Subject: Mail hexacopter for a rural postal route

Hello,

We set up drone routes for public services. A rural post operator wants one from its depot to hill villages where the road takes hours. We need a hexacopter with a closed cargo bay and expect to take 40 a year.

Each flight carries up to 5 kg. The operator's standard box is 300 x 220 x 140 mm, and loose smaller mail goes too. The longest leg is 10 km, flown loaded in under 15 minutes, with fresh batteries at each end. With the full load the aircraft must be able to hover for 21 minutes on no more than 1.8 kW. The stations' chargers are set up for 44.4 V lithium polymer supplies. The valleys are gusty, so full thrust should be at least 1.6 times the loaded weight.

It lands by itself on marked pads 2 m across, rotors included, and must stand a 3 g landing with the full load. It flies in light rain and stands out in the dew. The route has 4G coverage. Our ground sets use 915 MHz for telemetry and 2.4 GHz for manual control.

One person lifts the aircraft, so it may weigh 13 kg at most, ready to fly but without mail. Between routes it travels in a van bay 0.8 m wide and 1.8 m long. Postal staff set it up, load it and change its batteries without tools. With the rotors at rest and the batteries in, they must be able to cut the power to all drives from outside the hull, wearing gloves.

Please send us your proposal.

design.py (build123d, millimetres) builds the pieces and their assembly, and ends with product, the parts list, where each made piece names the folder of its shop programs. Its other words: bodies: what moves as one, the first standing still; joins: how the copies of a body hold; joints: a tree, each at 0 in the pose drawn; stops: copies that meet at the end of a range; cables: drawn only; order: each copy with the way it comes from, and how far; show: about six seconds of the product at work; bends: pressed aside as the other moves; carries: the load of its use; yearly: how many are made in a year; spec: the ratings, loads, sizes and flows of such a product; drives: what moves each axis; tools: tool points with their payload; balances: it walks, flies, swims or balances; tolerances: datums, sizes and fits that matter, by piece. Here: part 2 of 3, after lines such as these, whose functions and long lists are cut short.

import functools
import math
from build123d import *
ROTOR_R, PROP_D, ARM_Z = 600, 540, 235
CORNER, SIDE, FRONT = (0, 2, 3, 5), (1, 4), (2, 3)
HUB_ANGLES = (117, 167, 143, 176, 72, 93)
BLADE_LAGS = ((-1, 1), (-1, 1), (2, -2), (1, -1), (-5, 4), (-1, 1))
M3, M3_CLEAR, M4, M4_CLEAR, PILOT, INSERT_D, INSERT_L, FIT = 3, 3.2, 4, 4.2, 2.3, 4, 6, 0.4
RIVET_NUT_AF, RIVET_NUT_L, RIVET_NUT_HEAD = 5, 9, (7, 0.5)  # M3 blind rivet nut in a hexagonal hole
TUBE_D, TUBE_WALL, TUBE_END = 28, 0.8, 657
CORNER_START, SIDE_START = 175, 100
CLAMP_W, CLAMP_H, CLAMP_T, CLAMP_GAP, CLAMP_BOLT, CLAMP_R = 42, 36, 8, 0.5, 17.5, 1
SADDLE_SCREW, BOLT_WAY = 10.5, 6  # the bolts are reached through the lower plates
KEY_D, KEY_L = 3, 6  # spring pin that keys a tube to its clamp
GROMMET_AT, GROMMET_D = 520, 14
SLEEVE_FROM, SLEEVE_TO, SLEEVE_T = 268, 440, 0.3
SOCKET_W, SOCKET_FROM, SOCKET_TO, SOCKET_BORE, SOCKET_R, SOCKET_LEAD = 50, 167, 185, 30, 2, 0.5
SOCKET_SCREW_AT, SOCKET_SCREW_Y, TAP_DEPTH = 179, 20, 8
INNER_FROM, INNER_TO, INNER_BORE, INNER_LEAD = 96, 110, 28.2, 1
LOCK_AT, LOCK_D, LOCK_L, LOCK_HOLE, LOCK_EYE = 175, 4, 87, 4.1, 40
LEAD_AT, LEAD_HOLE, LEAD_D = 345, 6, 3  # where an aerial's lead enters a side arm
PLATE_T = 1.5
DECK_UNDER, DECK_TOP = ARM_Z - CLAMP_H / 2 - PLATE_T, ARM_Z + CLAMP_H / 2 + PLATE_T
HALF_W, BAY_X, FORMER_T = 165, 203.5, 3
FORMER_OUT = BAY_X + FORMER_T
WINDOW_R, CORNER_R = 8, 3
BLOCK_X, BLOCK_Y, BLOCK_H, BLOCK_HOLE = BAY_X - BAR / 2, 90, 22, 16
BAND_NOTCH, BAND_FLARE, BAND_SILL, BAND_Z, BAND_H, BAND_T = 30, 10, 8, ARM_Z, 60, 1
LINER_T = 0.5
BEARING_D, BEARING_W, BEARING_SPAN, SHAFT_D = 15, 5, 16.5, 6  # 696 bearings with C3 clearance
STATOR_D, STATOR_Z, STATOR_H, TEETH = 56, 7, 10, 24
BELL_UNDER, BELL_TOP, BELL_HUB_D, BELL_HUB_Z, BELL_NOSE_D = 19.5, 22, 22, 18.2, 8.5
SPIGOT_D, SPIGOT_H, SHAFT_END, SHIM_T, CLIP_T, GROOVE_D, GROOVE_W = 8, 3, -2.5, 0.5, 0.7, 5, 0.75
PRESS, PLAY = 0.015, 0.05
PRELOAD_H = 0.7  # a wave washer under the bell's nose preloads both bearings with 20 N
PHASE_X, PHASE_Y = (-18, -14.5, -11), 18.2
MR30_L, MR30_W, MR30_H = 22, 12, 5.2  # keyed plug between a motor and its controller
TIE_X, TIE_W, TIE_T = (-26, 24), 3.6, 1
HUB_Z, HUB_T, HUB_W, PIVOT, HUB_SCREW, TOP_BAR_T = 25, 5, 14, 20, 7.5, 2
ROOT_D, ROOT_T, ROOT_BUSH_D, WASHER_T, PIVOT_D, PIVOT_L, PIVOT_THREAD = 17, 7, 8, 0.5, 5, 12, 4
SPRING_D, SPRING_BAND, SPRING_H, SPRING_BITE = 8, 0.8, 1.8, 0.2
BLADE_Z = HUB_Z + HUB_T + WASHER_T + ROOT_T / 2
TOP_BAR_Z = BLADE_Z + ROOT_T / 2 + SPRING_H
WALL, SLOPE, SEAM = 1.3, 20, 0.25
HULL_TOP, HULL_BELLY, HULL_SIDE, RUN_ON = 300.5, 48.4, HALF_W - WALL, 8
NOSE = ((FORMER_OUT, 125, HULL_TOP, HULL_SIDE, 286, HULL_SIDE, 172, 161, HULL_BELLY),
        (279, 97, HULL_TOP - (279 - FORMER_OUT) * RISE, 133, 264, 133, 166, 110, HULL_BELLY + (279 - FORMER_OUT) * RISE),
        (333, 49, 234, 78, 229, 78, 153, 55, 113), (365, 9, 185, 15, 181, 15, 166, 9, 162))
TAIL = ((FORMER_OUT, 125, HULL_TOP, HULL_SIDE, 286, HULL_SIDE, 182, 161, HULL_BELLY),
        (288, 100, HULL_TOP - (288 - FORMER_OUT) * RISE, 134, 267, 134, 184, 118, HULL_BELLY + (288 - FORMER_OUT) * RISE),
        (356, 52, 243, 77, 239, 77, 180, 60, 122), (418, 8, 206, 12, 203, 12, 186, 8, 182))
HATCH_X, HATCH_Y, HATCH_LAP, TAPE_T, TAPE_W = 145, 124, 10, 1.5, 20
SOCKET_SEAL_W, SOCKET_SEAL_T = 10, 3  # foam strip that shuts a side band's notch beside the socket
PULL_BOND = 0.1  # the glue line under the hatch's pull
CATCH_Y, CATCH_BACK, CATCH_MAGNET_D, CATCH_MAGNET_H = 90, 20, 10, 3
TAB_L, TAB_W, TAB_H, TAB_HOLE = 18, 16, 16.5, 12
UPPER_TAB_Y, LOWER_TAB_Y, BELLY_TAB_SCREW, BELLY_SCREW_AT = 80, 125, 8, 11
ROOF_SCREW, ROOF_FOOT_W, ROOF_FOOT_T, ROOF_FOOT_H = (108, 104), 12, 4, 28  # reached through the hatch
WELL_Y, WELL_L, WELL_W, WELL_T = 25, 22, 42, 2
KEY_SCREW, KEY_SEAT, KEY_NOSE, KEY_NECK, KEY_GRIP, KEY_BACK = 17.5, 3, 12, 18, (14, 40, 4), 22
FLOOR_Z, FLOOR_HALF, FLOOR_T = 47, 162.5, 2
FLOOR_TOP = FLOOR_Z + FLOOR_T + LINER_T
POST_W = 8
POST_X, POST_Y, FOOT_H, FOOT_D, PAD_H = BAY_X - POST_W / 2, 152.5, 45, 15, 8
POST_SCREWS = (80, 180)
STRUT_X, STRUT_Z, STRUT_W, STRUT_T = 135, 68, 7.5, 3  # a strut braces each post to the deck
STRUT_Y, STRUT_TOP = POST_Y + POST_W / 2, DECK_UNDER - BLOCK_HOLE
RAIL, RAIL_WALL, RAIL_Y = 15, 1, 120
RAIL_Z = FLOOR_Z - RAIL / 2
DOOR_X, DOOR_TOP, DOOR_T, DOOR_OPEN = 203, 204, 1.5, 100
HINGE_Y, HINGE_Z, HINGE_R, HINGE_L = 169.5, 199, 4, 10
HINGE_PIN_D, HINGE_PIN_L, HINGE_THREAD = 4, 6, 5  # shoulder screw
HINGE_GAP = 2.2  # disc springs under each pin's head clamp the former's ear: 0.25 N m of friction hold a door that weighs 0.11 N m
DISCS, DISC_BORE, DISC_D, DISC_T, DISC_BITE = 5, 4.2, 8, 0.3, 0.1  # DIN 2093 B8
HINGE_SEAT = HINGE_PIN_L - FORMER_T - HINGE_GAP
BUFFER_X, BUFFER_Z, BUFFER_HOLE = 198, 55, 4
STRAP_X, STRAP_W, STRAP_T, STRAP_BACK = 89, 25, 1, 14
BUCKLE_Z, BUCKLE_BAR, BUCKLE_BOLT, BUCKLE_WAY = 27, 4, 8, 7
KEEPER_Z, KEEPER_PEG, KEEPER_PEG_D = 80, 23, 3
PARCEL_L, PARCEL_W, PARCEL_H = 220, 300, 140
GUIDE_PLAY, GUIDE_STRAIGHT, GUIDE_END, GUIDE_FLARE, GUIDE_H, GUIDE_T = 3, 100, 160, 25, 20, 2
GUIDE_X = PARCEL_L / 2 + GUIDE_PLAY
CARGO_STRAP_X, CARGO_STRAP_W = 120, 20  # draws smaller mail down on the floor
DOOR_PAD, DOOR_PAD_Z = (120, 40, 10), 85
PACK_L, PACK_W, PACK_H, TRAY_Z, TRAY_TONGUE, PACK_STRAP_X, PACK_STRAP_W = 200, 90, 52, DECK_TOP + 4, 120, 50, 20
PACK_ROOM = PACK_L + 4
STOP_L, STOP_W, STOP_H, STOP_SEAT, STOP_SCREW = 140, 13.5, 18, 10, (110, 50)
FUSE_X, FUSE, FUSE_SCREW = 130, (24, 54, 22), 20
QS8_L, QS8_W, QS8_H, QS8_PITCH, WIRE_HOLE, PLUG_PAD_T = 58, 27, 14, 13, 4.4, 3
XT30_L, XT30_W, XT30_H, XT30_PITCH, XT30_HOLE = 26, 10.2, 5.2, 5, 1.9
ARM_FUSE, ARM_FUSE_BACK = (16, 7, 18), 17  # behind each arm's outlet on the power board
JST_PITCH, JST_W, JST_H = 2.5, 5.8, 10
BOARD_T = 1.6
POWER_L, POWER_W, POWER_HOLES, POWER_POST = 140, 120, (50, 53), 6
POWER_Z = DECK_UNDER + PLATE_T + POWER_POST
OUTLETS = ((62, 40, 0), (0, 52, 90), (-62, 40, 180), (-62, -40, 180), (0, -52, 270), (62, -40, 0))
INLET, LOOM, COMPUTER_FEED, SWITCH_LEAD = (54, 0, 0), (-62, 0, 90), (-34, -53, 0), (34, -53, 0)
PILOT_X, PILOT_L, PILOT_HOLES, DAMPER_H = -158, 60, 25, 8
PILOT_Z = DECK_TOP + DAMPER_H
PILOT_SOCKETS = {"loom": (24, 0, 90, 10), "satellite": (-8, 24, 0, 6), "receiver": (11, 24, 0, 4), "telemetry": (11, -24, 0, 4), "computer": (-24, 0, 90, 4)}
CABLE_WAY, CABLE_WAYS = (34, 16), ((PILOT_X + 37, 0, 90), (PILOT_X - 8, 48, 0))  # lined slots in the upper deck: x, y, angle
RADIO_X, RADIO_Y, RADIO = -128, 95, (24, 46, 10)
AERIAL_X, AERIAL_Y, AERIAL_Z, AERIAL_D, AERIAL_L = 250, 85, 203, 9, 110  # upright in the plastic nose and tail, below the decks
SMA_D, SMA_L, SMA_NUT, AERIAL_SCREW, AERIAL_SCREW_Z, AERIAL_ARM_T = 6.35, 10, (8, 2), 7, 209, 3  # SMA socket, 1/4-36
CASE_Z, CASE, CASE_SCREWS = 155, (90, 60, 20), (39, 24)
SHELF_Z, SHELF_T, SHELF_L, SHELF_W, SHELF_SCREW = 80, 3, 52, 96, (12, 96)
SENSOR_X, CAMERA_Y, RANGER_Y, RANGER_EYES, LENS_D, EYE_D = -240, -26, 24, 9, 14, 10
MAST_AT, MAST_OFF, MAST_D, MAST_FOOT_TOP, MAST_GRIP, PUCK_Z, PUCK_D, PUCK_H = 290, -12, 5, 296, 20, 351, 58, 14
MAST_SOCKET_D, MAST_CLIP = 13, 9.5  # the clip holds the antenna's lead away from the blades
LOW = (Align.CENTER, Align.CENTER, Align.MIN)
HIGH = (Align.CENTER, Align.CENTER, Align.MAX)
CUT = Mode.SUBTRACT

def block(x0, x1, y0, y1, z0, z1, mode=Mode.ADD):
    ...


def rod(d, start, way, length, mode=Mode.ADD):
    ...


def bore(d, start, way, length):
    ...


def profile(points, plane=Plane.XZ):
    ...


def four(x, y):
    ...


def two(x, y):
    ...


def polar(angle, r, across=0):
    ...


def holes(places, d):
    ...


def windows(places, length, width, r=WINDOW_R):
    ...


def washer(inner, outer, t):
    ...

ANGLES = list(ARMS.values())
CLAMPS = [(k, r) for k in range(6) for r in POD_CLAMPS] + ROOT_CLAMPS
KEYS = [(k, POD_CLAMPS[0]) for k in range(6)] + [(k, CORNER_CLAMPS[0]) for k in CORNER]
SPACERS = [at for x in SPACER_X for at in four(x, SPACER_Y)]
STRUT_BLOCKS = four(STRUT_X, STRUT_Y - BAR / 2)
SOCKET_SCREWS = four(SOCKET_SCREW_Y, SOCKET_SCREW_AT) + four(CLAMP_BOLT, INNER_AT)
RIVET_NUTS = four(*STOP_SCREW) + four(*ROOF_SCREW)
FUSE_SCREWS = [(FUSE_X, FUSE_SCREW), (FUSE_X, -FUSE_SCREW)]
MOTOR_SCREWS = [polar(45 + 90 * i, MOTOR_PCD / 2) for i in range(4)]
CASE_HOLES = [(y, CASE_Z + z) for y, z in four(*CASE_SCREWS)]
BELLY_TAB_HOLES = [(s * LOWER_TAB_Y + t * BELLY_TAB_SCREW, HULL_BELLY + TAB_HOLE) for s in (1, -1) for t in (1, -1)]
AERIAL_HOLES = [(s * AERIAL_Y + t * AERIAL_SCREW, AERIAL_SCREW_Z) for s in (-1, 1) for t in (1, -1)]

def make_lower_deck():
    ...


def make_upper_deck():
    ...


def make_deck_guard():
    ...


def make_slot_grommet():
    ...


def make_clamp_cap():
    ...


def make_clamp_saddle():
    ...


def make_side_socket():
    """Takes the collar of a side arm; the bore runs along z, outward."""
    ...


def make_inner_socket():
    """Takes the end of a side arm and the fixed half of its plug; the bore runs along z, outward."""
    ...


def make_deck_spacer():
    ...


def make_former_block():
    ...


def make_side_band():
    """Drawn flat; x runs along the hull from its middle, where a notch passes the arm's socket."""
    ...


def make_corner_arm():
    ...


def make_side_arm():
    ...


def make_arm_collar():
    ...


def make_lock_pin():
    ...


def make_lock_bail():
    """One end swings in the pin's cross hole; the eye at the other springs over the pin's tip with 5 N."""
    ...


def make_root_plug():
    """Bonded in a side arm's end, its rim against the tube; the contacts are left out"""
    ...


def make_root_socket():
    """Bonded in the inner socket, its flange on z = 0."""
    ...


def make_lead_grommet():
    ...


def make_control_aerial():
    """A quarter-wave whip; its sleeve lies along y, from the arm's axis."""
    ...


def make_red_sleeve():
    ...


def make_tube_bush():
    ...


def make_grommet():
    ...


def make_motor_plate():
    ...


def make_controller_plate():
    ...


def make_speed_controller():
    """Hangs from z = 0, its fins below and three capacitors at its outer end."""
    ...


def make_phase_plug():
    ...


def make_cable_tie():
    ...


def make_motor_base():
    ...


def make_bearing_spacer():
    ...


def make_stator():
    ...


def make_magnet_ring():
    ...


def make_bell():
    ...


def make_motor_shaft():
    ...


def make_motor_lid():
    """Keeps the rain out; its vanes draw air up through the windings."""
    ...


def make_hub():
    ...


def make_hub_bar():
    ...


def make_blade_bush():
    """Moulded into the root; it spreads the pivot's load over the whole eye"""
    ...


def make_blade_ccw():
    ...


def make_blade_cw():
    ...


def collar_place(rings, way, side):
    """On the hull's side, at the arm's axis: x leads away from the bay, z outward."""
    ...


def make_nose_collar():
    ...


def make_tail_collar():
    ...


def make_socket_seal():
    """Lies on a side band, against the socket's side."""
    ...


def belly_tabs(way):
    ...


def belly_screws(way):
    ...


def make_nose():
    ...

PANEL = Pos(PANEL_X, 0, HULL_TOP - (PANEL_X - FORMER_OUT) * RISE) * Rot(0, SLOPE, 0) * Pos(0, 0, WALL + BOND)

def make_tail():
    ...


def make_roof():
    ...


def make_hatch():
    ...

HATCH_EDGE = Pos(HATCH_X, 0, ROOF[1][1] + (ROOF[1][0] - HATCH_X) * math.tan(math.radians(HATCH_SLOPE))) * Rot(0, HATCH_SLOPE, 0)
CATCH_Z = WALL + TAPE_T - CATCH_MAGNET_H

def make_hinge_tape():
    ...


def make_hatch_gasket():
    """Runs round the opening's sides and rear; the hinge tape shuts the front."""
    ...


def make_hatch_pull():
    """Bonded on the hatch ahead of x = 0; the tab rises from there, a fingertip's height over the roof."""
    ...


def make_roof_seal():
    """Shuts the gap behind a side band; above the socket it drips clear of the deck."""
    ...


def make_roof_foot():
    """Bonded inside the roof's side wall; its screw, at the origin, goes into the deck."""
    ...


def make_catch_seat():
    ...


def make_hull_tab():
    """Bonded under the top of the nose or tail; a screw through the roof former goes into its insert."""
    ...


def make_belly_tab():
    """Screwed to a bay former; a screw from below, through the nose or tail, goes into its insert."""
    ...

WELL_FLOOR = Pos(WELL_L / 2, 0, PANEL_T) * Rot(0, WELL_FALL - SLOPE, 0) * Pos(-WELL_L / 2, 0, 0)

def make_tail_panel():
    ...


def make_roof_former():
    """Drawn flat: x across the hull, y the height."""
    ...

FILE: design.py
# ---------------------------------------------------------------- cargo bay
def make_bay_former():
    """Drawn flat: x across the hull, y the height. Two lobes carry the floor rails, two ears the door pins."""
    ear, lobe = HINGE_Y + HINGE_R + 0.5, RAIL / 2 + 6
    half = [(RAIL_Y - lobe - 16, FLOOR_Z), (RAIL_Y - lobe, RAIL_Z - lobe), (RAIL_Y + lobe, RAIL_Z - lobe), (RAIL_Y + lobe + 14, FLOOR_Z), (HALF_W, FLOOR_Z),
            (HALF_W, HINGE_Z - 10), (ear, HINGE_Z - 5), (ear, HINGE_Z + 5), (HALF_W - 1, HINGE_Z + 5), (HALF_W - 1, DECK_UNDER)]
    with BuildPart() as p:
        with BuildSketch() as sketch:
            Polygon(*half, *((-x, y) for x, y in half[::-1]), align=None)
            fillet(sketch.vertices(), 2)
            windows(two(99, 136), 94, 130)
            windows([(0, CASE_Z + 3)], 60, 84)
            windows([(0, 72)], 80, 24)
            windows(two(RAIL_Y, RAIL_Z), RAIL + 0.2, RAIL + 0.2, 2)
            holes([at for z in POST_SCREWS for at in two(POST_Y, z)] + BELLY_TAB_HOLES + AERIAL_HOLES + CASE_HOLES + two(*SHELF_SCREW), M3_CLEAR)
            holes(two(HINGE_Y, HINGE_Z), HINGE_PIN_D + 0.1)
        extrude(amount=FORMER_T)
    return p.part


def make_bay_screen():
    """Mesh bonded inside a bay former, drawn as the former is; it keeps mail out of the nose and tail"""
    low, high = FLOOR_TOP + 1, AERIAL_SCREW_Z - 4
    with BuildPart() as p:
        with BuildSketch():
            with Locations((0, (low + high) / 2)):
                RectangleRounded(2 * POST_Y - POST_W - 1, high - low, CORNER_R)
            holes(BELLY_TAB_HOLES + CASE_HOLES + two(*SHELF_SCREW), 7)
        extrude(amount=LINER_T)
    return p.part


POST_L, POST_TAP = DECK_UNDER - FOOT_H, 14


def make_bay_post():
    with BuildPart() as p:
        Box(POST_W, POST_W, POST_L, align=LOW)
        bore(M4, (0, 0, 0), (0, 0, 1), POST_TAP + 2)
        bore(M4, (0, 0, POST_L), (0, 0, -1), POST_TAP + 2)
        for z in POST_SCREWS:
            bore(M3, (POST_W / 2, 0, z - FOOT_H), (-1, 0, 0), POST_W)
        bore(M3, (0, POST_W / 2, STRUT_Z - FOOT_H), (0, -1, 0), POST_W)
    return p.part


STRUT_RUN, STRUT_RISE = STRUT_X - POST_X, STRUT_TOP - STRUT_Z
STRUT_L = math.hypot(STRUT_RUN, STRUT_RISE)


def make_bay_strut():
    with BuildPart() as p:
        with BuildSketch():
            SlotCenterToCenter(STRUT_L, STRUT_W)
            holes(two(STRUT_L / 2, 0), M3_CLEAR)
        extrude(amount=STRUT_T)
    return p.part


FOOT_L, FOOT_BORE, FOOT_END, PAD_STEM = FOOT_H - PAD_H, 12, 5, 8
FOOT_SINK = FOOT_L - FOOT_END


def make_foot():
    with BuildPart() as p:
        Cylinder(FOOT_D / 2, FOOT_L, align=LOW)
        chamfer(p.edges().sort_by(Axis.Z)[0], 0.5)
        Hole(M4_CLEAR / 2)
        bore(FOOT_BORE, (0, 0, 0), (0, 0, 1), FOOT_SINK)
    return p.part


BUCKLE_BOLTS = [s * STRAP_X + t * BUCKLE_BOLT for s in (1, -1) for t in (1, -1)]


def make_floor_rail():
    with BuildPart() as p:
        with BuildSketch(Plane.YZ):
            RectangleRounded(RAIL, RAIL, 2)
            RectangleRounded(RAIL - 2 * RAIL_WALL, RAIL - 2 * RAIL_WALL, 2 - RAIL_WALL, mode=CUT)
        extrude(amount=FORMER_OUT, both=True)
        for x in BUCKLE_BOLTS:
            bore(M3_CLEAR, (x, 0, 0), (0, 0, -1), RAIL)
            bore(BUCKLE_WAY, (x, 0, 0), (0, 0, 1), RAIL)  # the bolt clamps the lower wall alone
    return p.part


GUIDE_BOSSES = [(x, s * y) for x, y in ((8, 45), (GUIDE_FLARE - 1, 138)) for s in (1, -1)]
GUIDE_SCREWS = [(way * (GUIDE_X + x), y) for way in (1, -1) for x, y in GUIDE_BOSSES]


def floor_sketch():
    """Reaches to both doors, notched round the posts."""
    with BuildSketch() as sketch:
        Rectangle(2 * BAY_X - 1, 2 * POST_Y - POST_W - 1)
        Rectangle(2 * POST_X - POST_W - 1, 2 * FLOOR_HALF)
        fillet(sketch.vertices(), 1.6)
        windows(two(CARGO_STRAP_X, 0), 4, CARGO_STRAP_W + 2, 1.6)
        holes(GUIDE_SCREWS, M3_CLEAR)
    return sketch.sketch


def make_bay_floor():
    with BuildPart() as p:
        with BuildSketch():
            add(floor_sketch())
            windows(four(53, 55), 94, 98)
            windows(four(162, 55), 60, 98)
            windows(four(60, 143), 108, 22)
            windows(four(167, 143), 36, 22)
            holes([(x, s * RAIL_Y) for x in BUCKLE_BOLTS for s in (1, -1)], BUCKLE_WAY)
        extrude(amount=FLOOR_T)
    return p.part


def make_floor_skin():
    """Bonded on the floor; it shuts the belly"""
    with BuildPart() as p:
        extrude(floor_sketch(), LINER_T)
    return p.part


def make_parcel_guide():
    """The parcel slides along its face at x = 0; both ends flare out to the doors."""
    face = [(GUIDE_FLARE, -GUIDE_END), (0, -GUIDE_STRAIGHT), (0, GUIDE_STRAIGHT), (GUIDE_FLARE, GUIDE_END)]
    with BuildPart() as p:
        extrude(profile(face + [(x + GUIDE_T, y) for x, y in face[::-1]], Plane.XY), GUIDE_H, dir=(0, 0, 1))
        for x, y in GUIDE_BOSSES:
            rod(7, (x, y, 0), (0, 0, 1), 10)
            block(x - 7, x, y - 1.5, y + 1.5, 0, GUIDE_H - 6)
            bore(PILOT, (x, y, 0), (0, 0, 1), GUIDE_H)
    return p.part


def make_cargo_strap():
    """Passes under the floor, up through its two slots and over the parcel."""
    top = FLOOR_TOP + PARCEL_H
    half = [(CARGO_STRAP_X - 1.5, FLOOR_Z), (CARGO_STRAP_X - 1.5, FLOOR_TOP + GUIDE_H), (PARCEL_L / 2 + 0.5, top)]
    outer = [(x + STRAP_T, z + way * STRAP_T) for (x, z), way in zip(half, (-1, 0, 1))]
    with BuildPart() as p:
        for points, mode in ((outer, Mode.ADD), (half, CUT)):
            extrude(profile(points + [(-x, z) for x, z in points[::-1]]), CARGO_STRAP_W / 2, both=True, mode=mode)
    return p.part


def pad(length, width, t):
    with BuildPart() as p:
        with BuildSketch():
            RectangleRounded(length, width, CORNER_R)
        extrude(amount=t)
    return p.part


def make_door_pad():
    return pad(*DOOR_PAD)


def make_door():
    """Drawn flat: y is the height, z points outward."""
    with BuildPart() as p:
        with BuildSketch():
            with Locations((0, (FLOOR_Z + DOOR_TOP) / 2)):
                RectangleRounded(2 * DOOR_X, DOOR_TOP - FLOOR_Z, 1.5)
            holes(two(BUFFER_X, BUFFER_Z), BUFFER_HOLE)
            holes([at for s in (1, -1) for at in two(STRAP_X + s * KEEPER_PEG, KEEPER_Z)], KEEPER_PEG_D + FIT)
        extrude(amount=DOOR_T)
    return p.part


def make_door_lug():
    """The hole for the pin's insert runs along x; the face at z = 0 is bonded to the door."""
    stand = HINGE_Y - HALF_W
    with BuildPart() as p:
        block(-HINGE_L / 2, HINGE_L / 2, -11, HINGE_R, 0, 1.5)
        block(-HINGE_L / 2, HINGE_L / 2, -HINGE_R, HINGE_R, 0, stand)
        rod(2 * HINGE_R, (-HINGE_L / 2, 0, stand), (1, 0, 0), HINGE_L)
        bore(INSERT_D, (-HINGE_L / 2, 0, stand), (1, 0, 0), HINGE_L)
    return p.part


def make_door_buffer():
    inside = HALF_W - DOOR_T - POST_Y - POST_W / 2
    with BuildPart() as p:
        revolve(profile([(0, -inside), (2, -inside), (3, 0), (BUFFER_HOLE / 2, 0), (BUFFER_HOLE / 2, DOOR_T), (4, DOOR_T), (3, DOOR_T + 2), (0, DOOR_T + 2)]), Axis.Z)
    return p.part


STRAP_L = DOOR_TOP - BUCKLE_Z


def make_strap():
    """Runs down the door along -y and back round the buckle's bar, whose middle is at y = 0."""
    r = BUCKLE_BAR / 2
    with BuildPart() as p:
        with BuildSketch(Plane.YZ):
            with Locations((0, -r)):
                Circle(r + STRAP_T)
                Circle(r, mode=CUT)
                Rectangle(20, 20, align=(Align.MIN, Align.CENTER), mode=CUT)
            Rectangle(STRAP_L, STRAP_T, align=(Align.MIN, Align.MIN))
            with Locations((0, -2 * r)):
                Rectangle(STRAP_BACK, STRAP_T, align=(Align.MIN, Align.MAX))
        extrude(amount=STRAP_W / 2, both=True)
    return p.part


def make_strap_keeper():
    with BuildPart() as p:
        for s in (1, -1):
            rod(8, (s * KEEPER_PEG, 0, 0), (0, 0, 1), STRAP_T + 1.5)
            rod(KEEPER_PEG_D, (s * KEEPER_PEG, 0, 0), (0, 0, -1), DOOR_T + 1)
        block(-KEEPER_PEG, KEEPER_PEG, -1, 1, STRAP_T + 0.2, STRAP_T + 1.5)
    return p.part


def make_buckle_socket():
    """For 25 mm webbing; y from the rail's middle outward, z from the rail's underside."""
    with BuildPart() as p:
        block(-16, 16, 8, 35, -10, 0)
        block(-13.5, 13.5, 11, 35, -8.8, -1.5, CUT)
        for s in (1, -1):
            bore(12, (s * 19, 21, -10), (0, 0, 1), 10)
        block(-14, 14, -6, 8, -3, 0)
        for s in (1, -1):
            bore(M3_CLEAR, (s * BUCKLE_BOLT, 0, -3), (0, 0, 1), 3)
    return p.part


def make_buckle_tongue():
    y, z = HALF_W - BUCKLE_BAR / 2 - RAIL_Y, BUCKLE_Z - FLOOR_Z + RAIL
    with BuildPart() as p:
        block(-12.8, 12.8, 15, 35, -5.3, -1.7)
        block(-16, 16, 35, y + 4, z - 4, z + 4)
        block(-13, 13, 38, y + 4, z - 4, z + 4, CUT)
        for s in (1, -1):
            block(s * 4, s * 9, 15, 32, -6, 0, CUT)
        rod(BUCKLE_BAR, (-14, y, z), (1, 0, 0), 28)
    return p.part


def make_parcel():
    with BuildPart() as p:
        Box(PARCEL_L, PARCEL_W, PARCEL_H, align=LOW)
        with Locations((0, 0, PARCEL_H / 2)):
            Box(PARCEL_L - 3, PARCEL_W - 3, PARCEL_H - 3, mode=CUT)
        block(-0.5, 0.5, 2 - PARCEL_W / 2, PARCEL_W / 2 - 2, PARCEL_H - 2, PARCEL_H, CUT)
    return p.part


# ---------------------------------------------------------------- supply and avionics
def make_battery_tray():
    with BuildPart() as p:
        with BuildSketch() as sketch:
            Rectangle(PACK_ROOM - 1, 2 * PACK_W)
            Rectangle(PACK_ROOM + 8, TRAY_TONGUE)
            fillet(sketch.vertices(), 2)
            windows([(x, s * PACK_W / 2) for x in (-78, -26, 26, 78) for s in (1, -1)], 30, 66)
        extrude(amount=FLOOR_T)
    return p.part


def make_pack_stop():
    """Carries one end of the tray in its pocket, and stops the packs."""
    z = TRAY_Z - DECK_TOP
    with BuildPart() as p:
        block(0, STOP_W, -STOP_L / 2, STOP_L / 2, 0, STOP_H)
        chamfer(p.edges().filter_by(Axis.Y).group_by(Axis.Z)[-1].sort_by(Axis.X)[0], 1.5)
        block(4, STOP_W, -STOP_L / 2, STOP_L / 2, STOP_SEAT, STOP_H, CUT)
        block(6.5, STOP_W, 6 - STOP_SCREW[1], STOP_SCREW[1] - 6, 0, STOP_H, CUT)
        block(0, 4 + FIT, -TRAY_TONGUE / 2 - 2 - FIT, TRAY_TONGUE / 2 + 2 + FIT, z, z + FLOOR_T + FIT, CUT)
        for s in (1, -1):
            bore(M3 + FIT, (STOP_SCREW[0] - PACK_ROOM / 2, s * STOP_SCREW[1], 0), (0, 0, 1), STOP_SEAT)
            bore(RIVET_NUT_HEAD[0] + FIT, (STOP_SCREW[0] - PACK_ROOM / 2, s * STOP_SCREW[1], 0), (0, 0, 1), RIVET_NUT_HEAD[1] + 0.2)
    return p.part


def make_battery_pack():
    with BuildPart() as p:
        Box(PACK_L, PACK_W, PACK_H, align=LOW)
        fillet(p.edges().filter_by(Axis.X), 3)
    return p.part


def make_pack_strap(height=PACK_H):
    """Goes round the tray and what lies on it."""
    with BuildPart() as p:
        with BuildSketch(Plane.YZ):
            with Locations((0, (height + FLOOR_T) / 2)):
                RectangleRounded(2 * (PACK_W + STRAP_T), height + FLOOR_T + 2 * STRAP_T, STRAP_T + 0.1)
                Rectangle(2 * PACK_W, height + FLOOR_T, mode=CUT)
        extrude(amount=PACK_STRAP_W / 2, both=True)
    return p.part


def make_plug_pad():
    """Stuck under a pack plug; it keeps the plug off the cells."""
    return pad(QS8_L, QS8_W - 1, PLUG_PAD_T)


def make_main_fuse():
    """Holder with a snap-on cover; a lead enters at each end."""
    with BuildPart() as p:
        Box(*FUSE, align=LOW)
        fillet(p.edges().filter_by(Axis.Z), 4)
        chamfer(p.edges().group_by(Axis.Z)[-1], 1.5)
        for x, y in FUSE_SCREWS:
            bore(M3, (x - FUSE_X, y, 0), (0, 0, 1), TAP_DEPTH)
    return p.part


def make_arm_fuse():
    """A blade fuse in its holder."""
    length, width, height = ARM_FUSE
    with BuildPart() as p:
        Box(length, width, height / 2, align=LOW)
        Box(length - 5, width - 3, height, align=LOW)
    return p.part


def plug_pair(length, width, height):
    """A keyed plug in its socket, along x and lying on z = 0."""
    with BuildPart() as p:
        Box(length, width, height, align=LOW)
        chamfer(p.edges().filter_by(Axis.X).group_by(Axis.Y)[-1], height / 4)
        block(-0.3, 0.3, -width, width, height - 0.4, height, CUT)
    return p.part


def make_arming_socket():
    """Its flange lies behind the well's floor, whose face is z = 0, and bears the key's pull."""
    with BuildPart() as p:
        block(-QS8_H / 2, QS8_H / 2, -QS8_W / 2, QS8_W / 2, 8 - KEY_BACK, KEY_SEAT)
        block(-QS8_H / 2 - 2, QS8_H / 2 + 2, -KEY_SCREW - 3.5, KEY_SCREW + 3.5, -WELL_T - 4, -WELL_T)
        block(2 - QS8_H / 2, QS8_H / 2 - 2, 2 - QS8_W / 2, QS8_W / 2 - 2, KEY_SEAT - KEY_NOSE - 1, KEY_SEAT, CUT)
        for s in (1, -1):
            rod(7, (0, s * QS8_PITCH / 2, -KEY_BACK), (0, 0, 1), 8)
            bore(M3, (0, s * KEY_SCREW, -WELL_T), (0, 0, -1), 4)
    return p.part


def make_arming_key():
    """A plug with its poles linked; two fingers hook under its grip, which stands 19 above the panel."""
    with BuildPart() as p:
        with Locations((0, 0, KEY_NECK)):
            Box(*KEY_GRIP, align=LOW)
        fillet(p.edges(), 1.5)
        block(-QS8_H / 2, QS8_H / 2, -QS8_W / 2, QS8_W / 2, KEY_SEAT, KEY_NECK + 2)
        with Locations((0, 0, KEY_SEAT)):
            Box(QS8_H - 4 + PRESS, QS8_W - 4 + PRESS, KEY_NOSE, align=HIGH)
    return p.part


def make_rocker_switch():
    with BuildPart() as p:
        block(-9.5, 9.5, -6.35, 6.35, -11, 0)
        block(-10.5, 10.5, -7.5, 7.5, 0, 2)
        extrude(profile([(-8.3, 2), (8.3, 2), (8.3, 5.1), (0, 3.1), (-8.3, 3.1)]), 5, both=True)
        for s in (1, -1):
            block(s * 3.1, s * 3.9, -2.4, 2.4, -17.1, -11)
    return p.part


def jst_pair(pins):
    with BuildPart() as p:
        Box((pins + 1) * JST_PITCH, JST_W, JST_H - 3, align=LOW)
        Box((pins + 0.3) * JST_PITCH, JST_W - 1.6, JST_H, align=LOW)
    return p.part


def board(length, width, screws):
    with BuildPart() as p:
        with BuildSketch():
            RectangleRounded(length, width, CORNER_R)
            holes(four(*screws), M3_CLEAR)
        extrude(amount=BOARD_T)
    return p.part


def make_power_board():
    bare = board(POWER_L, POWER_W, POWER_HOLES)
    with BuildPart() as p:
        add(bare)
        for places, pitch, d in (([INLET], QS8_PITCH, WIRE_HOLE), (OUTLETS, XT30_PITCH, XT30_HOLE)):
            with Locations(*(Pos(x, y) * Rot(0, 0, angle) * Pos(0, s * pitch / 2) for x, y, angle in places for s in (1, -1))):
                Hole(d / 2)
    return p.part


def make_flight_controller():
    return board(PILOT_L, PILOT_L, (PILOT_HOLES, PILOT_HOLES))


STUD_L = 6


def stud_post(d, height):
    """A post with an M3 stud below and a tapped hole above."""
    with BuildPart() as p:
        Cylinder(d / 2, height, align=LOW)
        rod(M3, (0, 0, 0), (0, 0, -1), STUD_L)
        bore(M3, (0, 0, height), (0, 0, -1), 4.4)
    return p.part


def make_radio():
    with BuildPart() as p:
        Box(*RADIO, align=LOW)
        fillet(p.edges().filter_by(Axis.Z), 2)
        rod(SMA_D, (-RADIO[0] / 4, -RADIO[1] / 2, RADIO[2] / 2), (0, -1, 0), 8)  # SMA socket
    return p.part


def make_aerial():
    """A sleeve dipole that hangs from z = 0 by its SMA bulkhead socket."""
    with BuildPart() as p:
        Cylinder(AERIAL_D / 2, AERIAL_L, align=HIGH)
        fillet(p.edges().sort_by(Axis.Z)[0], 3)
        Cylinder(SMA_D / 2, SMA_L, align=LOW)
    return p.part


def make_aerial_nut():
    with BuildPart() as p:
        with BuildSketch():
            RegularPolygon(SMA_NUT[0] / 2, 6, major_radius=False)
            Circle(SMA_D / 2, mode=CUT)
        extrude(amount=SMA_NUT[1])
    return p.part


def make_aerial_bracket():
    """Screwed to a bay former at x = 0; the aerial's socket goes through its end."""
    reach, screw_z, half = AERIAL_X - FORMER_OUT, AERIAL_SCREW_Z - AERIAL_Z, AERIAL_SCREW + 4
    with BuildPart() as p:
        block(0, reach + 6, -7, 7, 0, AERIAL_ARM_T)
        block(0, 8, -half, half, 0, screw_z + 4)
        extrude(profile([(8, AERIAL_ARM_T), (reach - 8, AERIAL_ARM_T), (8, screw_z + 4)]), 1, both=True)
        bore(SMA_D + FIT, (reach, 0, 0), (0, 0, 1), AERIAL_ARM_T)
        for s in (1, -1):
            bore(PILOT, (0, s * AERIAL_SCREW, screw_z), (1, 0, 0), 8)
    return p.part


def make_cased_unit():
    """Finned case; its back lies on z = 0."""
    with BuildPart() as p:
        Box(*CASE, align=LOW)
        fillet(p.edges().filter_by(Axis.Z), 4)
        with Locations((0, 0, CASE[2])):
            with GridLocations(6, 1, 11, 1):
                Box(3, CASE[1] - 12, 3, align=HIGH, mode=CUT)
        for x, y in four(*CASE_SCREWS):
            bore(M3, (x, y, 0), (0, 0, 1), TAP_DEPTH)
    return p.part


SENSOR_SCREWS = [(SENSOR_X + s * 12, CAMERA_Y) for s in (1, -1)] + [(SENSOR_X, RANGER_Y + s * 18.5) for s in (1, -1)]


def make_sensor_shelf():
    """In the aircraft's x and y; its top is z = 0."""
    with BuildPart() as p:
        block(-FORMER_OUT - SHELF_L, -FORMER_OUT, -SHELF_W / 2, SHELF_W / 2, -SHELF_T, 0)
        fillet(p.edges().filter_by(Axis.Z).group_by(Axis.X)[0], WINDOW_R)
        top = SHELF_SCREW[1] - SHELF_Z + 5
        block(-FORMER_OUT - 9, -FORMER_OUT, -SHELF_SCREW[0] - 5, SHELF_SCREW[0] + 5, 0, top)
        extrude(profile([(-FORMER_OUT - 9, 0), (-FORMER_OUT - SHELF_L + 4, 0), (-FORMER_OUT - 9, top)], Plane.XZ.offset(4)), 1, both=True)
        for s in (1, -1):
            bore(PILOT, (-FORMER_OUT, s * SHELF_SCREW[0], SHELF_SCREW[1] - SHELF_Z), (-1, 0, 0), 9)
            bore(EYE_D + 1, (SENSOR_X, RANGER_Y + s * RANGER_EYES, 0), (0, 0, -1), SHELF_T)
        bore(LENS_D + 1, (SENSOR_X, CAMERA_Y, 0), (0, 0, -1), SHELF_T)
        for x, y in SENSOR_SCREWS:
            bore(M3_CLEAR, (x, y, 0), (0, 0, -1), SHELF_T)
    return p.part


def make_camera():
    with BuildPart() as p:
        Box(32, 32, 18, align=LOW)
        fillet(p.edges().filter_by(Axis.Z), 3)
        rod(LENS_D, (0, 0, 0), (0, 0, -1), 14)
        for x, y in SENSOR_SCREWS[:2]:
            bore(M3, (x - SENSOR_X, y - CAMERA_Y, 0), (0, 0, 1), TAP_DEPTH)
    return p.part


def make_rangefinder():
    with BuildPart() as p:
        Box(16, 44, 16, align=LOW)
        fillet(p.edges().filter_by(Axis.Z), 3)
        for s, (x, y) in zip((1, -1), SENSOR_SCREWS[2:]):
            rod(EYE_D, (0, s * RANGER_EYES, 0), (0, 0, -1), 10)
            bore(M3, (x - SENSOR_X, y - RANGER_Y, 0), (0, 0, 1), TAP_DEPTH)
    return p.part


MAST_BOLT_Y, MAST_EAR = TUBE_D / 2 + 6.5, 4


def make_mast_foot():
    """A slit collar on the arm, with the mast's socket beside the tube's crown."""
    top = MAST_FOOT_TOP - ARM_Z
    with BuildPart() as p:
        rod(TUBE_D + 5, (-7, 0, 0), (1, 0, 0), 14)
        block(-7, 7, 0, MAST_BOLT_Y + 4.5, -MAST_EAR, MAST_EAR)
        rod(MAST_SOCKET_D, (0, MAST_OFF, 3), (0, 0, 1), top - 3)
        clip = MAST_OFF - MAST_CLIP
        rod(7.5, (0, clip, top - 16), (0, 0, 1), 8)
        bore(3 + FIT, (0, clip, top - 16), (0, 0, 1), 8)
        block(-1.2, 1.2, clip - 4, clip, top - 16, top - 8, CUT)
        bore(TUBE_D, (-7, 0, 0), (1, 0, 0), 14)
        block(-7, 7, 0, MAST_BOLT_Y + 5, -0.75, 0.75, CUT)
        bore(M3_CLEAR, (0, MAST_BOLT_Y, -MAST_EAR), (0, 0, 1), 2 * MAST_EAR)
        bore(MAST_D + FIT, (0, MAST_OFF, top), (0, 0, -1), MAST_GRIP)
    return p.part


MAST_L = PUCK_Z - MAST_FOOT_TOP + MAST_GRIP


def make_mast():
    with BuildPart() as p:
        Cylinder(MAST_D / 2, MAST_L, align=LOW)
    return p.part


def make_satellite_antenna():
    with BuildPart() as p:
        Cylinder(PUCK_D / 2, PUCK_H - 3, align=LOW)
        fillet(p.edges().filter_by(GeomType.CIRCLE), 4)
        with Locations((0, 0, PUCK_H - 3)):
            Cone(PUCK_D / 2 - 4, PUCK_D / 4, 3, align=LOW)
        rod(9, (0, 0, 0), (0, 0, -1), 8)
        bore(MAST_D + 0.1, (0, 0, 0), (0, 0, -1), 8)
    return p.part


# ---------------------------------------------------------------- standard parts
def screw(d, length, head_d, head_h, key, domed=False):
    with BuildPart() as p:
        head = [(head_d / 2, 0), (head_d / 2, 0.2 * head_h), (0.42 * head_d, 0.6 * head_h), (0.25 * head_d, head_h)] if domed else [(head_d / 2, 0), (head_d / 2, head_h)]
        revolve(profile([(0, -length), (d / 2, -length), (d / 2, 0), *head, (0, head_h)]), Axis.Z)
        with BuildSketch(Plane.XY.offset(head_h)):
            RegularPolygon(key / 2, 6, major_radius=False)
        extrude(amount=-0.55 * head_h, mode=CUT)
    return p.part


def shoulder_screw(d, length, size, thread_length, head_d):
    r, tip = (d - PLAY) / 2, -length - thread_length
    with BuildPart() as p:
        revolve(profile([(0, tip), (size / 2, tip), (size / 2, -length), (r, -length), (r, 0), (head_d / 2, 0), (head_d / 2, 2), (head_d / 2 - 0.5, 2.5), (0, 2.5)]), Axis.Z)
        with BuildSketch(Plane.XY.offset(2.5)):
            RegularPolygon(1.5, 6, major_radius=False)
        extrude(amount=-2, mode=CUT)
    return p.part


def make_lock_nut():
    with BuildPart() as p:
        with BuildSketch():
            RegularPolygon(2.75, 6, major_radius=False)
        extrude(amount=2.4)
        Cylinder(2.6, 4, align=LOW)
        Hole(M3 / 2)
    return p.part


def make_door_spring():
    """Disc springs laid face to face, as one piece that is drawn a little into its seat"""
    step = (HINGE_GAP + DISC_BITE - 0.02) / DISCS
    with BuildPart() as p:
        for i in range(DISCS):
            low, high = (DISC_BORE / 2, DISC_D / 2) if i % 2 else (DISC_D / 2, DISC_BORE / 2)
            bottom, top = i * step, (i + 1) * step + 0.02
            revolve(profile([(low, bottom), (high, top - DISC_T), (high, top), (low, bottom + DISC_T)]), Axis.Z)
    return p.part


def make_insert():
    with BuildPart() as p:
        Cylinder(INSERT_D / 2, INSERT_L, align=HIGH)
        Hole(M3 / 2)
    return p.part


def make_rivet_nut():
    """Its head lies on z = 0; the fold under the sheet is left out"""
    with BuildPart() as p:
        with BuildSketch():
            RegularPolygon(RIVET_NUT_AF / 2, 6, major_radius=False)
        extrude(amount=-RIVET_NUT_L)
        Cylinder(RIVET_NUT_HEAD[0] / 2, RIVET_NUT_HEAD[1], align=LOW)
        Hole(M3 / 2)
    return p.part


def make_e_clip():
    with BuildPart() as p:
        with BuildSketch():
            Circle(5.5)
            Circle(GROOVE_D / 2, mode=CUT)
            Polygon((0, -2.05), (2, -2.05), (6, -3), (6, 3), (2, 2.05), (0, 2.05), align=None, mode=CUT)
        extrude(amount=CLIP_T)
    return p.part


def cylinder(d, length):
    with BuildPart() as p:
        Cylinder(d / 2, length, align=LOW)
    return p.part


def make_foot_pad():
    """Pushed into the foot, it cushions a landing and pulls out to reach the screw."""
    r = FOOT_BORE / 2 + 0.2
    with BuildPart() as p:
        revolve(profile([(0, -PAD_H), (FOOT_D / 2 - 1.5, -PAD_H), (FOOT_D / 2, 2 - PAD_H), (FOOT_D / 2, 0), (r, 0), (r, PAD_STEM - 1), (r - 1, PAD_STEM), (0, PAD_STEM)]), Axis.Z)
    return p.part


# ---------------------------------------------------------------- places
def at(x, y, z, way=(0, 0, 1)):
    return Location(Plane(origin=(x, y, z), z_dir=way))


DOWN = (0, 0, -1)
ALONG = Location(Plane.YZ)  # a piece's z along an arm, its y upward
ARM = [Rot(0, 0, a) * Pos(0, 0, ARM_Z) for a in ANGLES]
MOTOR = [Rot(0, 0, a) * Pos(ROTOR_R, 0, DECK_TOP) for a in ANGLES]
UNDER = [m * Pos(0, 0, DECK_UNDER - DECK_TOP) for m in MOTOR]
ROTOR = [Pos(*polar(a, ROTOR_R), DECK_TOP) * Rot(0, 0, hub) for a, hub in zip(ANGLES, HUB_ANGLES)]
PIVOTS = [[rotor * Rot(0, 0, 180 * i) * Pos(PIVOT, 0, 0) * Rot(0, 0, lag) for i, lag in enumerate(lags)] for rotor, lags in zip(ROTOR, BLADE_LAGS)]
ENDS = [Rot(0, 0, 0), Rot(0, 0, 180)]  # tail, nose; also right, left
DOOR = [side * Location(Plane(origin=(0, HALF_W - DOOR_T, 0), x_dir=(-1, 0, 0), z_dir=(0, 1, 0))) for side in ENDS]
BUCKLES = [side * Pos(s * STRAP_X, RAIL_Y, FLOOR_Z - RAIL) for side in ENDS for s in (-1, 1)]
FORMER = [end * Pos(BAY_X, 0, 0) * ALONG for end in ENDS]
STRUTS = [Location(Plane(origin=(a * (POST_X + STRUT_RUN / 2), b * STRUT_Y, STRUT_Z + STRUT_RISE / 2), x_dir=(a * STRUT_RUN, 0, STRUT_RISE), z_dir=(0, b, 0))) for a, b in four(1, 1)]
PHASE_PLUG = (PHASE_X[1], (TUBE_D + MR30_H) / 2, ARM_Z - DECK_TOP)
LOCK = [ARM[k] * Pos(LOCK_AT, 0, 0) * ALONG for k in SIDE]
MAST = ARM[1] * Pos(MAST_AT, 0, 0)
WELLS = PANEL * WELL_FLOOR
AERIALS = [end * Pos(FORMER_OUT, s * AERIAL_Y, AERIAL_Z) for end, s in zip(ENDS, (-1, 1))]
UPPER_TABS = [end * Pos(FORMER_OUT, s * UPPER_TAB_Y, HULL_TOP) for end in ENDS for s in (1, -1)]
DOOR_PINS = [side * at(s * BAY_X, HINGE_Y, HINGE_Z, (s, 0, 0)) for side in ENDS for s in (-1, 1)]  # on the inner face of a former's ear, z outward
CATCHES = [HATCH_EDGE * Pos(0, s * CATCH_Y, 0) for s in (1, -1)]
HINGE = ENDS[1] * HATCH_EDGE
on_power = lambda x, y, angle: Pos(x, y, POWER_Z + BOARD_T) * Rot(0, 0, angle)
on_pilot = lambda name: Pos(PILOT_X + PILOT_SOCKETS[name][0], PILOT_SOCKETS[name][1], PILOT_Z + BOARD_T) * Rot(0, 0, PILOT_SOCKETS[name][2])
OUTLET_OVER = 6  # how far the middle of a plug pair lies beyond its solder pins

if __name__ == "__main__":
    cap, saddle, corner_arm, side_arm, sleeve, grommet = make_clamp_cap(), make_clamp_saddle(), make_corner_arm(), make_side_arm(), make_red_sleeve(), make_grommet()
    bush, phase_plug, slot_grommet, strut, rivet_nut = make_tube_bush(), make_phase_plug(), make_slot_grommet(), make_bay_strut(), make_rivet_nut()
    inner_socket, root_plug, root_socket, lead_grommet = make_inner_socket(), make_root_plug(), make_root_socket(), make_lead_grommet()

    socket, collar, lock_pin, bail, spacer, former_block, band = make_side_socket(), make_arm_collar(), make_lock_pin(), make_lock_bail(), make_deck_spacer(), make_former_block(), make_side_band()
    motor_plate, controller_plate, controller, tie = make_motor_plate(), make_controller_plate(), make_speed_controller(), make_cable_tie()
    base, bearing_spacer, stator, magnet_ring, bell, shaft, lid = make_motor_base(), make_bearing_spacer(), make_stator(), make_magnet_ring(), make_bell(), make_motor_shaft(), make_motor_lid()
    outer_ring, inner_ring, shim, clip = washer(9, BEARING_D, BEARING_W), washer(SHAFT_D, 8.9, BEARING_W), washer(SHAFT_D + 0.1, 8.5, SHIM_T), make_e_clip()
    hub, hub_bar, blade_ccw, blade_cw = make_hub(), make_hub_bar(), make_blade_ccw(), make_blade_cw()
    blade_washer, blade_bush, insert, door_spring = washer(PIVOT_D + 0.1, HUB_W, WASHER_T), make_blade_bush(), make_insert(), make_door_spring()
    blade_spring = washer(SPRING_D - 2 * SPRING_BAND, SPRING_D, SPRING_H + SPRING_BITE)
    preload_spring = washer(SHAFT_D + 0.3, BELL_NOSE_D, PRELOAD_H + SPRING_BITE)
    nose_collar, tail_collar, socket_seal, arm_fuse = make_nose_collar(), make_tail_collar(), make_socket_seal(), make_arm_fuse()
    pivot_screw, hinge_pin = shoulder_screw(PIVOT_D, PIVOT_L, M4, PIVOT_THREAD, 9), shoulder_screw(HINGE_PIN_D, HINGE_PIN_L, M3, HINGE_THREAD, 8)
    roof_former, bay_former, tab, catch_seat, magnet = make_roof_former(), make_bay_former(), make_hull_tab(), make_catch_seat(), cylinder(CATCH_MAGNET_D, CATCH_MAGNET_H)
    belly_tab, roof_foot, roof_seal, aerial, aerial_nut, aerial_bracket = make_belly_tab(), make_roof_foot(), make_roof_seal(), make_aerial(), make_aerial_nut(), make_aerial_bracket()
    post, foot, foot_pad, rail, guide, screen = make_bay_post(), make_foot(), make_foot_pad(), make_floor_rail(), make_parcel_guide(), make_bay_screen()
    door, lug, buffer, door_pad, strap, keeper = make_door(), make_door_lug(), make_door_buffer(), make_door_pad(), make_strap(), make_strap_keeper()
    buckle_socket, buckle_tongue, pack, pack_stop, pack_strap, plug_pad = make_buckle_socket(), make_buckle_tongue(), make_battery_pack(), make_pack_stop(), make_pack_strap(), make_plug_pad()
    qs8, xt30, jst2, jst4, jst10 = plug_pair(QS8_L, QS8_W, QS8_H), plug_pair(XT30_L, XT30_W, XT30_H), jst_pair(2), jst_pair(4), jst_pair(10)
    board_post, damper, radio, cased_unit = stud_post(6, POWER_POST), stud_post(8, DAMPER_H), make_radio(), make_cased_unit()
    clamp_bolt, hub_screw, stop_screw, mast_screw, cap_screw = (screw(M3, length, 5.5, 3, 2.5) for length in (25, 22, 16, 12, 8))
    foot_screw = screw(M4, 16, 7, 4, 3)
    m3x5, m3x6, m3x8, m3x10 = (screw(M3, length, 5.7, 1.65, 2, True) for length in (5, 6, 8, 10))
    post_screw, tapping_screw, nut, key = screw(M4, 10, 7.6, 2.2, 2.5, True), screw(2.9, 9.5, 5.5, 2.4, 2, True), make_lock_nut(), washer(KEY_D - 1.2, KEY_D, KEY_L)
    assembly = Compound(children=[
        Pos(0, 0, DECK_UNDER) * make_lower_deck(),  # Lower deck-1
        Pos(0, 0, DECK_TOP - PLATE_T) * make_upper_deck(),  # Upper deck-1
        Pos(0, 0, DECK_UNDER - LINER_T) * make_deck_guard(),  # Deck guard-1
        *[ARM[k] * Pos(r, 0, 0) * ALONG * cap for k, r in CLAMPS],  # Clamp cap
        *[ARM[k] * Pos(r, 0, 0) * ALONG * Rot(0, 0, 180) * saddle for k, r in CLAMPS],  # Clamp saddle
        *[ARM[k] * at(r, s * CLAMP_BOLT, -CLAMP_H / 2, DOWN) * clamp_bolt for k, r in CLAMPS for s in (1, -1)],  # Clamp bolt
        *[ARM[k] * Pos(r, s * CLAMP_BOLT, DECK_TOP - ARM_Z) * cap_screw for k, r in CLAMPS for s in (1, -1)],  # Cap screw
        *[ARM[k] * at(r, s * SADDLE_SCREW, DECK_UNDER - ARM_Z, DOWN) * m3x8 for k, r in CLAMPS for s in (1, -1)],  # Saddle screw
        *[ARM[k] * Pos(r, 0, CLAMP_H / 2 - KEY_L) * key for k, r in KEYS],  # Tube key
        *[Pos(x, y, ARM_Z) * spacer for x, y in SPACERS],  # Deck spacer
        *[at(x, y, z, way) * m3x8 for z, way in ((DECK_UNDER, DOWN), (DECK_TOP, (0, 0, 1))) for x, y in SPACERS],  # Spacer screw
        *[side * Location(Plane(origin=(0, HALF_W + BAND_T / 2, BAND_Z), x_dir=(-1, 0, 0), z_dir=(0, 1, 0))) * band for side in ENDS],  # Side band
        *[at(x, math.copysign(HALF_W + BAND_T, y), BAND_Z, (0, y, 0)) * m3x8 for x, y in SPACERS],  # Band screw
        *[ARM[k] * corner_arm for k in CORNER],  # Corner arm
        *[ARM[k] * side_arm for k in SIDE],  # Side arm
        *[ARM[k] * Pos(SLEEVE_FROM, 0, 0) * ALONG * sleeve for k in FRONT],  # Red sleeve
        *[arm * Pos(GROMMET_AT, 0, -TUBE_D / 2) * grommet for arm in ARM],  # Grommet
        *[ARM[k] * Pos(CORNER_START, 0, 0) * ALONG * bush for k in CORNER],  # Tube bush
        *[ARM[k] * at(LEAD_AT, s * TUBE_D / 2, 0, (0, -s, 0)) * lead_grommet for k in SIDE for s in (1, -1)],  # Lead grommet
        ARM[SIDE[1]] * Pos(LEAD_AT, 0, 0) * make_control_aerial(),  # Control aerial-1
        *[ARM[k] * Pos(INNER_FROM, 0, 0) * ALONG * inner_socket for k in SIDE],  # Inner socket
        *[ARM[k] * Pos(INNER_FROM, 0, 0) * ALONG * root_socket for k in SIDE],  # Root socket
        *[ARM[k] * Pos(SIDE_START, 0, 0) * ALONG * root_plug for k in SIDE],  # Root plug
        *[ARM[k] * Pos(SOCKET_FROM, 0, 0) * ALONG * socket for k in SIDE],  # Side socket
        *[ARM[k] * Pos(SOCKET_FROM, 0, 0) * ALONG * collar for k in SIDE],  # Arm collar
        *[at(x, y, z, way) * m3x8 for z, way in ((DECK_UNDER, DOWN), (DECK_TOP, (0, 0, 1))) for x, y in SOCKET_SCREWS],  # Socket screw
        *[place * Rot(0, 90, 0) * lock_pin for place in LOCK],  # Lock pin
        *[place * bail for place in LOCK],  # Lock bail
        *[m * Pos(0, 0, -PLATE_T) * motor_plate for m in MOTOR],  # Motor plate
        *[u * controller_plate for u in UNDER],  # Controller plate
        *[u * controller for u in UNDER],  # Speed controller
        *[u * Pos(x, 0, 0) * tie for u in UNDER for x in TIE_X],  # Cable tie
        *[m * Pos(*PHASE_PLUG) * phase_plug for m in MOTOR],  # Phase plug
        *[m * base for m in MOTOR],  # Motor base
        *[m * at(x, y, -PLATE_T, DOWN) * m3x5 for m in MOTOR for x, y in MOTOR_SCREWS],  # Motor screw
        *[m * Pos(0, 0, z) * outer_ring for m in MOTOR for z in (0, BEARING_SPAN - BEARING_W)],  # Bearing outer ring
        *[m * Pos(0, 0, z) * inner_ring for m in MOTOR for z in (0, BEARING_SPAN - BEARING_W)],  # Bearing inner ring
        *[m * Pos(0, 0, BEARING_W) * bearing_spacer for m in MOTOR],  # Bearing spacer
        *[m * Pos(0, 0, STATOR_Z) * stator for m in MOTOR],  # Stator
        *[r * magnet_ring for r in ROTOR],  # Magnet ring
        *[r * bell for r in ROTOR],  # Bell
        *[r * shaft for r in ROTOR],  # Motor shaft
        *[r * lid for r in ROTOR],  # Motor lid
        *[r * Pos(0, 0, BEARING_SPAN) * preload_spring for r in ROTOR],  # Preload spring
        *[r * Pos(0, 0, -SHIM_T) * shim for r in ROTOR],  # Shaft shim
        *[r * Pos(0, 0, -SHIM_T - CLIP_T) * clip for r in ROTOR],  # Shaft clip
        *[r * Pos(0, 0, HUB_Z) * hub for r in ROTOR],  # Hub
        *[r * Pos(0, 0, TOP_BAR_Z) * hub_bar for r in ROTOR],  # Hub bar
        *[r * Pos(0, s * HUB_SCREW, TOP_BAR_Z + TOP_BAR_T) * hub_screw for r in ROTOR for s in (1, -1)],  # Hub screw
        *[p * Pos(0, 0, TOP_BAR_Z + TOP_BAR_T) * pivot_screw for pair in PIVOTS for p in pair],  # Pivot screw
        *[p * Pos(0, 0, HUB_Z + HUB_T) * blade_washer for pair in PIVOTS for p in pair],  # Blade washer
        *[p * Pos(0, 0, TOP_BAR_Z - SPRING_H - SPRING_BITE) * blade_spring for pair in PIVOTS for p in pair],  # Blade spring
        *[p * Pos(0, 0, BLADE_Z - ROOT_T / 2) * blade_bush for pair in PIVOTS for p in pair],  # Blade bush
        *[p * Pos(0, 0, BLADE_Z) * blade_ccw for pair in PIVOTS[0::2] for p in pair],  # Blade CCW
        *[p * Pos(0, 0, BLADE_Z) * blade_cw for pair in PIVOTS[1::2] for p in pair],  # Blade CW
        Pos(0, 0, 0) * make_nose(),  # Nose-1
        Pos(0, 0, 0) * make_tail(),  # Tail-1
        Pos(0, 0, 0) * make_roof(),  # Roof-1
        Pos(0, 0, 0) * make_hatch(),  # Hatch-1
        HINGE * Pos(0, 0, WALL) * make_hinge_tape(),  # Hinge tape-1
        Pos(0, 0, 0) * make_hatch_gasket(),  # Hatch gasket-1
        HATCH_EDGE * Pos(-1, 0, 2 * WALL + TAPE_T + PULL_BOND) * make_hatch_pull(),  # Hatch pull-1
        *[side * roof_seal for side in ENDS],  # Roof seal
        *[side * Pos(s * (SOCKET_W + SOCKET_SEAL_W) / 2, HALF_W + BAND_T, ARM_Z) * socket_seal for side in ENDS for s in (1, -1)],  # Socket seal
        *[collar_place(NOSE, -1, s) * nose_collar for s in (1, -1)],  # Nose collar
        *[collar_place(TAIL, 1, s) * tail_collar for s in (1, -1)],  # Tail collar
        *[Pos(x, y, DECK_TOP) * Rot(0, 0, 180 * (y < 0)) * roof_foot for x, y in four(*ROOF_SCREW)],  # Roof foot
        *[Pos(x, y, DECK_TOP + ROOF_FOOT_T) * m3x10 for x, y in four(*ROOF_SCREW)],  # Roof screw
        *[c * catch_seat for c in CATCHES],  # Catch seat
        *[c * Pos(-CATCH_BACK, 0, z) * magnet for z in (CATCH_Z - CATCH_MAGNET_H, CATCH_Z) for c in CATCHES],  # Catch magnet
        *[f * roof_former for f in FORMER],  # Roof former
        *[end * Pos(BLOCK_X, s * BLOCK_Y, DECK_TOP) * former_block for end in ENDS for s in (1, -1)],  # Former block
        *[Pos(x, y, DECK_UNDER) * Rot(180, 0, 90) * former_block for x, y in STRUT_BLOCKS],  # Former block
        *[end * at(BLOCK_X, s * BLOCK_Y, DECK_TOP - PLATE_T, DOWN) * m3x8 for end in ENDS for s in (1, -1)],  # Block screw
        *[Pos(x, y, DECK_UNDER + PLATE_T) * m3x8 for x, y in STRUT_BLOCKS],  # Block screw
        *[f * Pos(s * BLOCK_Y, DECK_TOP + BLOCK_HOLE, FORMER_T) * m3x8 for f in FORMER for s in (1, -1)],  # Roof former screw
        *[t * tab for t in UPPER_TABS],  # Hull tab
        *[t * belly_tab for way in (1, -1) for t in belly_tabs(way)],  # Belly tab
        *[f * at(y, z, 0, DOWN) * tapping_screw for f in FORMER for y, z in BELLY_TAB_HOLES],  # Tab screw
        *[t * at(0, 0, -TAB_HOLE, (-1, 0, 0)) * insert for t in UPPER_TABS],  # Insert
        *[b * insert for way in (1, -1) for b in belly_screws(way)],  # Insert
        *[d * Pos(0, 0, -HINGE_SEAT) * insert for d in DOOR_PINS],  # Insert
        *[t * at(-FORMER_T, 0, -TAB_HOLE, (-1, 0, 0)) * m3x8 for t in UPPER_TABS],  # Hull screw
        *[b * Pos(0, 0, WALL) * m3x8 for way in (1, -1) for b in belly_screws(way)],  # Hull screw
        PANEL * make_tail_panel(),  # Tail panel-1
        WELLS * Pos(0, WELL_Y, 0) * make_arming_socket(),  # Arming socket-1
        *[WELLS * Pos(0, WELL_Y + s * KEY_SCREW, 0) * m3x6 for s in (1, -1)],  # Arming socket screw
        WELLS * Pos(0, WELL_Y, 0) * make_arming_key(),  # Arming key-1
        WELLS * Pos(0, -WELL_Y, 0) * Rot(0, 0, 90) * make_rocker_switch(),  # Avionics switch-1
        *[f * Pos(0, 0, -LINER_T) * screen for f in FORMER],  # Bay screen
        *[f * bay_former for f in FORMER],  # Bay former
        *[end * Pos(POST_X, s * POST_Y, FOOT_H) * post for end in ENDS for s in (1, -1)],  # Bay post
        *[f * Pos(s * POST_Y, z, FORMER_T) * m3x8 for f in FORMER for s in (1, -1) for z in POST_SCREWS],  # Bay former screw
        *[end * Pos(POST_X, s * POST_Y, DECK_UNDER + PLATE_T) * post_screw for end in ENDS for s in (1, -1)],  # Post screw
        *[place * strut for place in STRUTS],  # Bay strut
        *[place * Pos(s * STRUT_L / 2, 0, STRUT_T) * m3x10 for place in STRUTS for s in (-1, 1)],  # Strut screw
        *[end * Pos(POST_X, s * POST_Y, PAD_H) * foot for end in ENDS for s in (1, -1)],  # Foot
        *[end * at(POST_X, s * POST_Y, PAD_H + FOOT_SINK, DOWN) * foot_screw for end in ENDS for s in (1, -1)],  # Foot screw
        *[end * Pos(POST_X, s * POST_Y, PAD_H) * foot_pad for end in ENDS for s in (1, -1)],  # Foot pad
        *[side * Pos(0, RAIL_Y, RAIL_Z) * rail for side in ENDS],  # Floor rail
        Pos(0, 0, FLOOR_Z) * make_bay_floor(),  # Bay floor-1
        Pos(0, 0, FLOOR_Z + FLOOR_T) * make_floor_skin(),  # Floor skin-1
        *[end * Pos(GUIDE_X, 0, FLOOR_TOP) * guide for end in ENDS],  # Parcel guide
        Pos(0, 0, 0) * make_cargo_strap(),  # Cargo strap-1
        *[at(x, y, FLOOR_Z, DOWN) * tapping_screw for x, y in GUIDE_SCREWS],  # Guide screw
        *[b * buckle_socket for b in BUCKLES],  # Buckle socket
        *[b * buckle_tongue for b in BUCKLES],  # Buckle tongue
        *[b * Pos(s * BUCKLE_BOLT, 0, RAIL_WALL) * m3x10 for b in BUCKLES for s in (1, -1)],  # Buckle bolt
        *[b * at(s * BUCKLE_BOLT, 0, -3, DOWN) * nut for b in BUCKLES for s in (1, -1)],  # Buckle nut
        *[d * door for d in DOOR],  # Door
        *[d * Pos(s * (BAY_X - HINGE_L / 2), HINGE_Z, DOOR_T) * lug for d in DOOR for s in (1, -1)],  # Door lug
        *[d * Pos(0, 0, FORMER_T + HINGE_GAP) * hinge_pin for d in DOOR_PINS],  # Door pin
        *[d * Pos(0, 0, FORMER_T - DISC_BITE) * door_spring for d in DOOR_PINS],  # Door spring
        *[d * Pos(s * BUFFER_X, BUFFER_Z, 0) * buffer for d in DOOR for s in (1, -1)],  # Door buffer
        *[d * Pos(0, DOOR_PAD_Z, -DOOR_PAD[2]) * door_pad for d in DOOR],  # Door pad
        *[d * Pos(s * STRAP_X, BUCKLE_Z, DOOR_T) * strap for d in DOOR for s in (1, -1)],  # Strap
        *[d * Pos(s * STRAP_X, KEEPER_Z, DOOR_T) * keeper for d in DOOR for s in (1, -1)],  # Strap keeper
        Pos(0, 0, FLOOR_TOP) * make_parcel(),  # Parcel-1
        Pos(0, 0, TRAY_Z) * make_battery_tray(),  # Battery tray-1
        *[end * Pos(PACK_ROOM / 2, 0, DECK_TOP) * pack_stop for end in ENDS],  # Pack stop
        *[Pos(x, y, DECK_TOP + STOP_SEAT) * stop_screw for x, y in four(*STOP_SCREW)],  # Stop screw
        *[Pos(x, y, DECK_TOP) * rivet_nut for x, y in RIVET_NUTS],  # Rivet nut
        *[Pos(x, y, DECK_TOP - PLATE_T) * Rot(0, 0, angle) * slot_grommet for x, y, angle in CABLE_WAYS],  # Slot grommet
        Pos(FUSE_X, 0, DECK_TOP) * make_main_fuse(),  # Main fuse-1
        *[at(x, y, DECK_TOP - PLATE_T, DOWN) * m3x8 for x, y in FUSE_SCREWS],  # Fuse screw
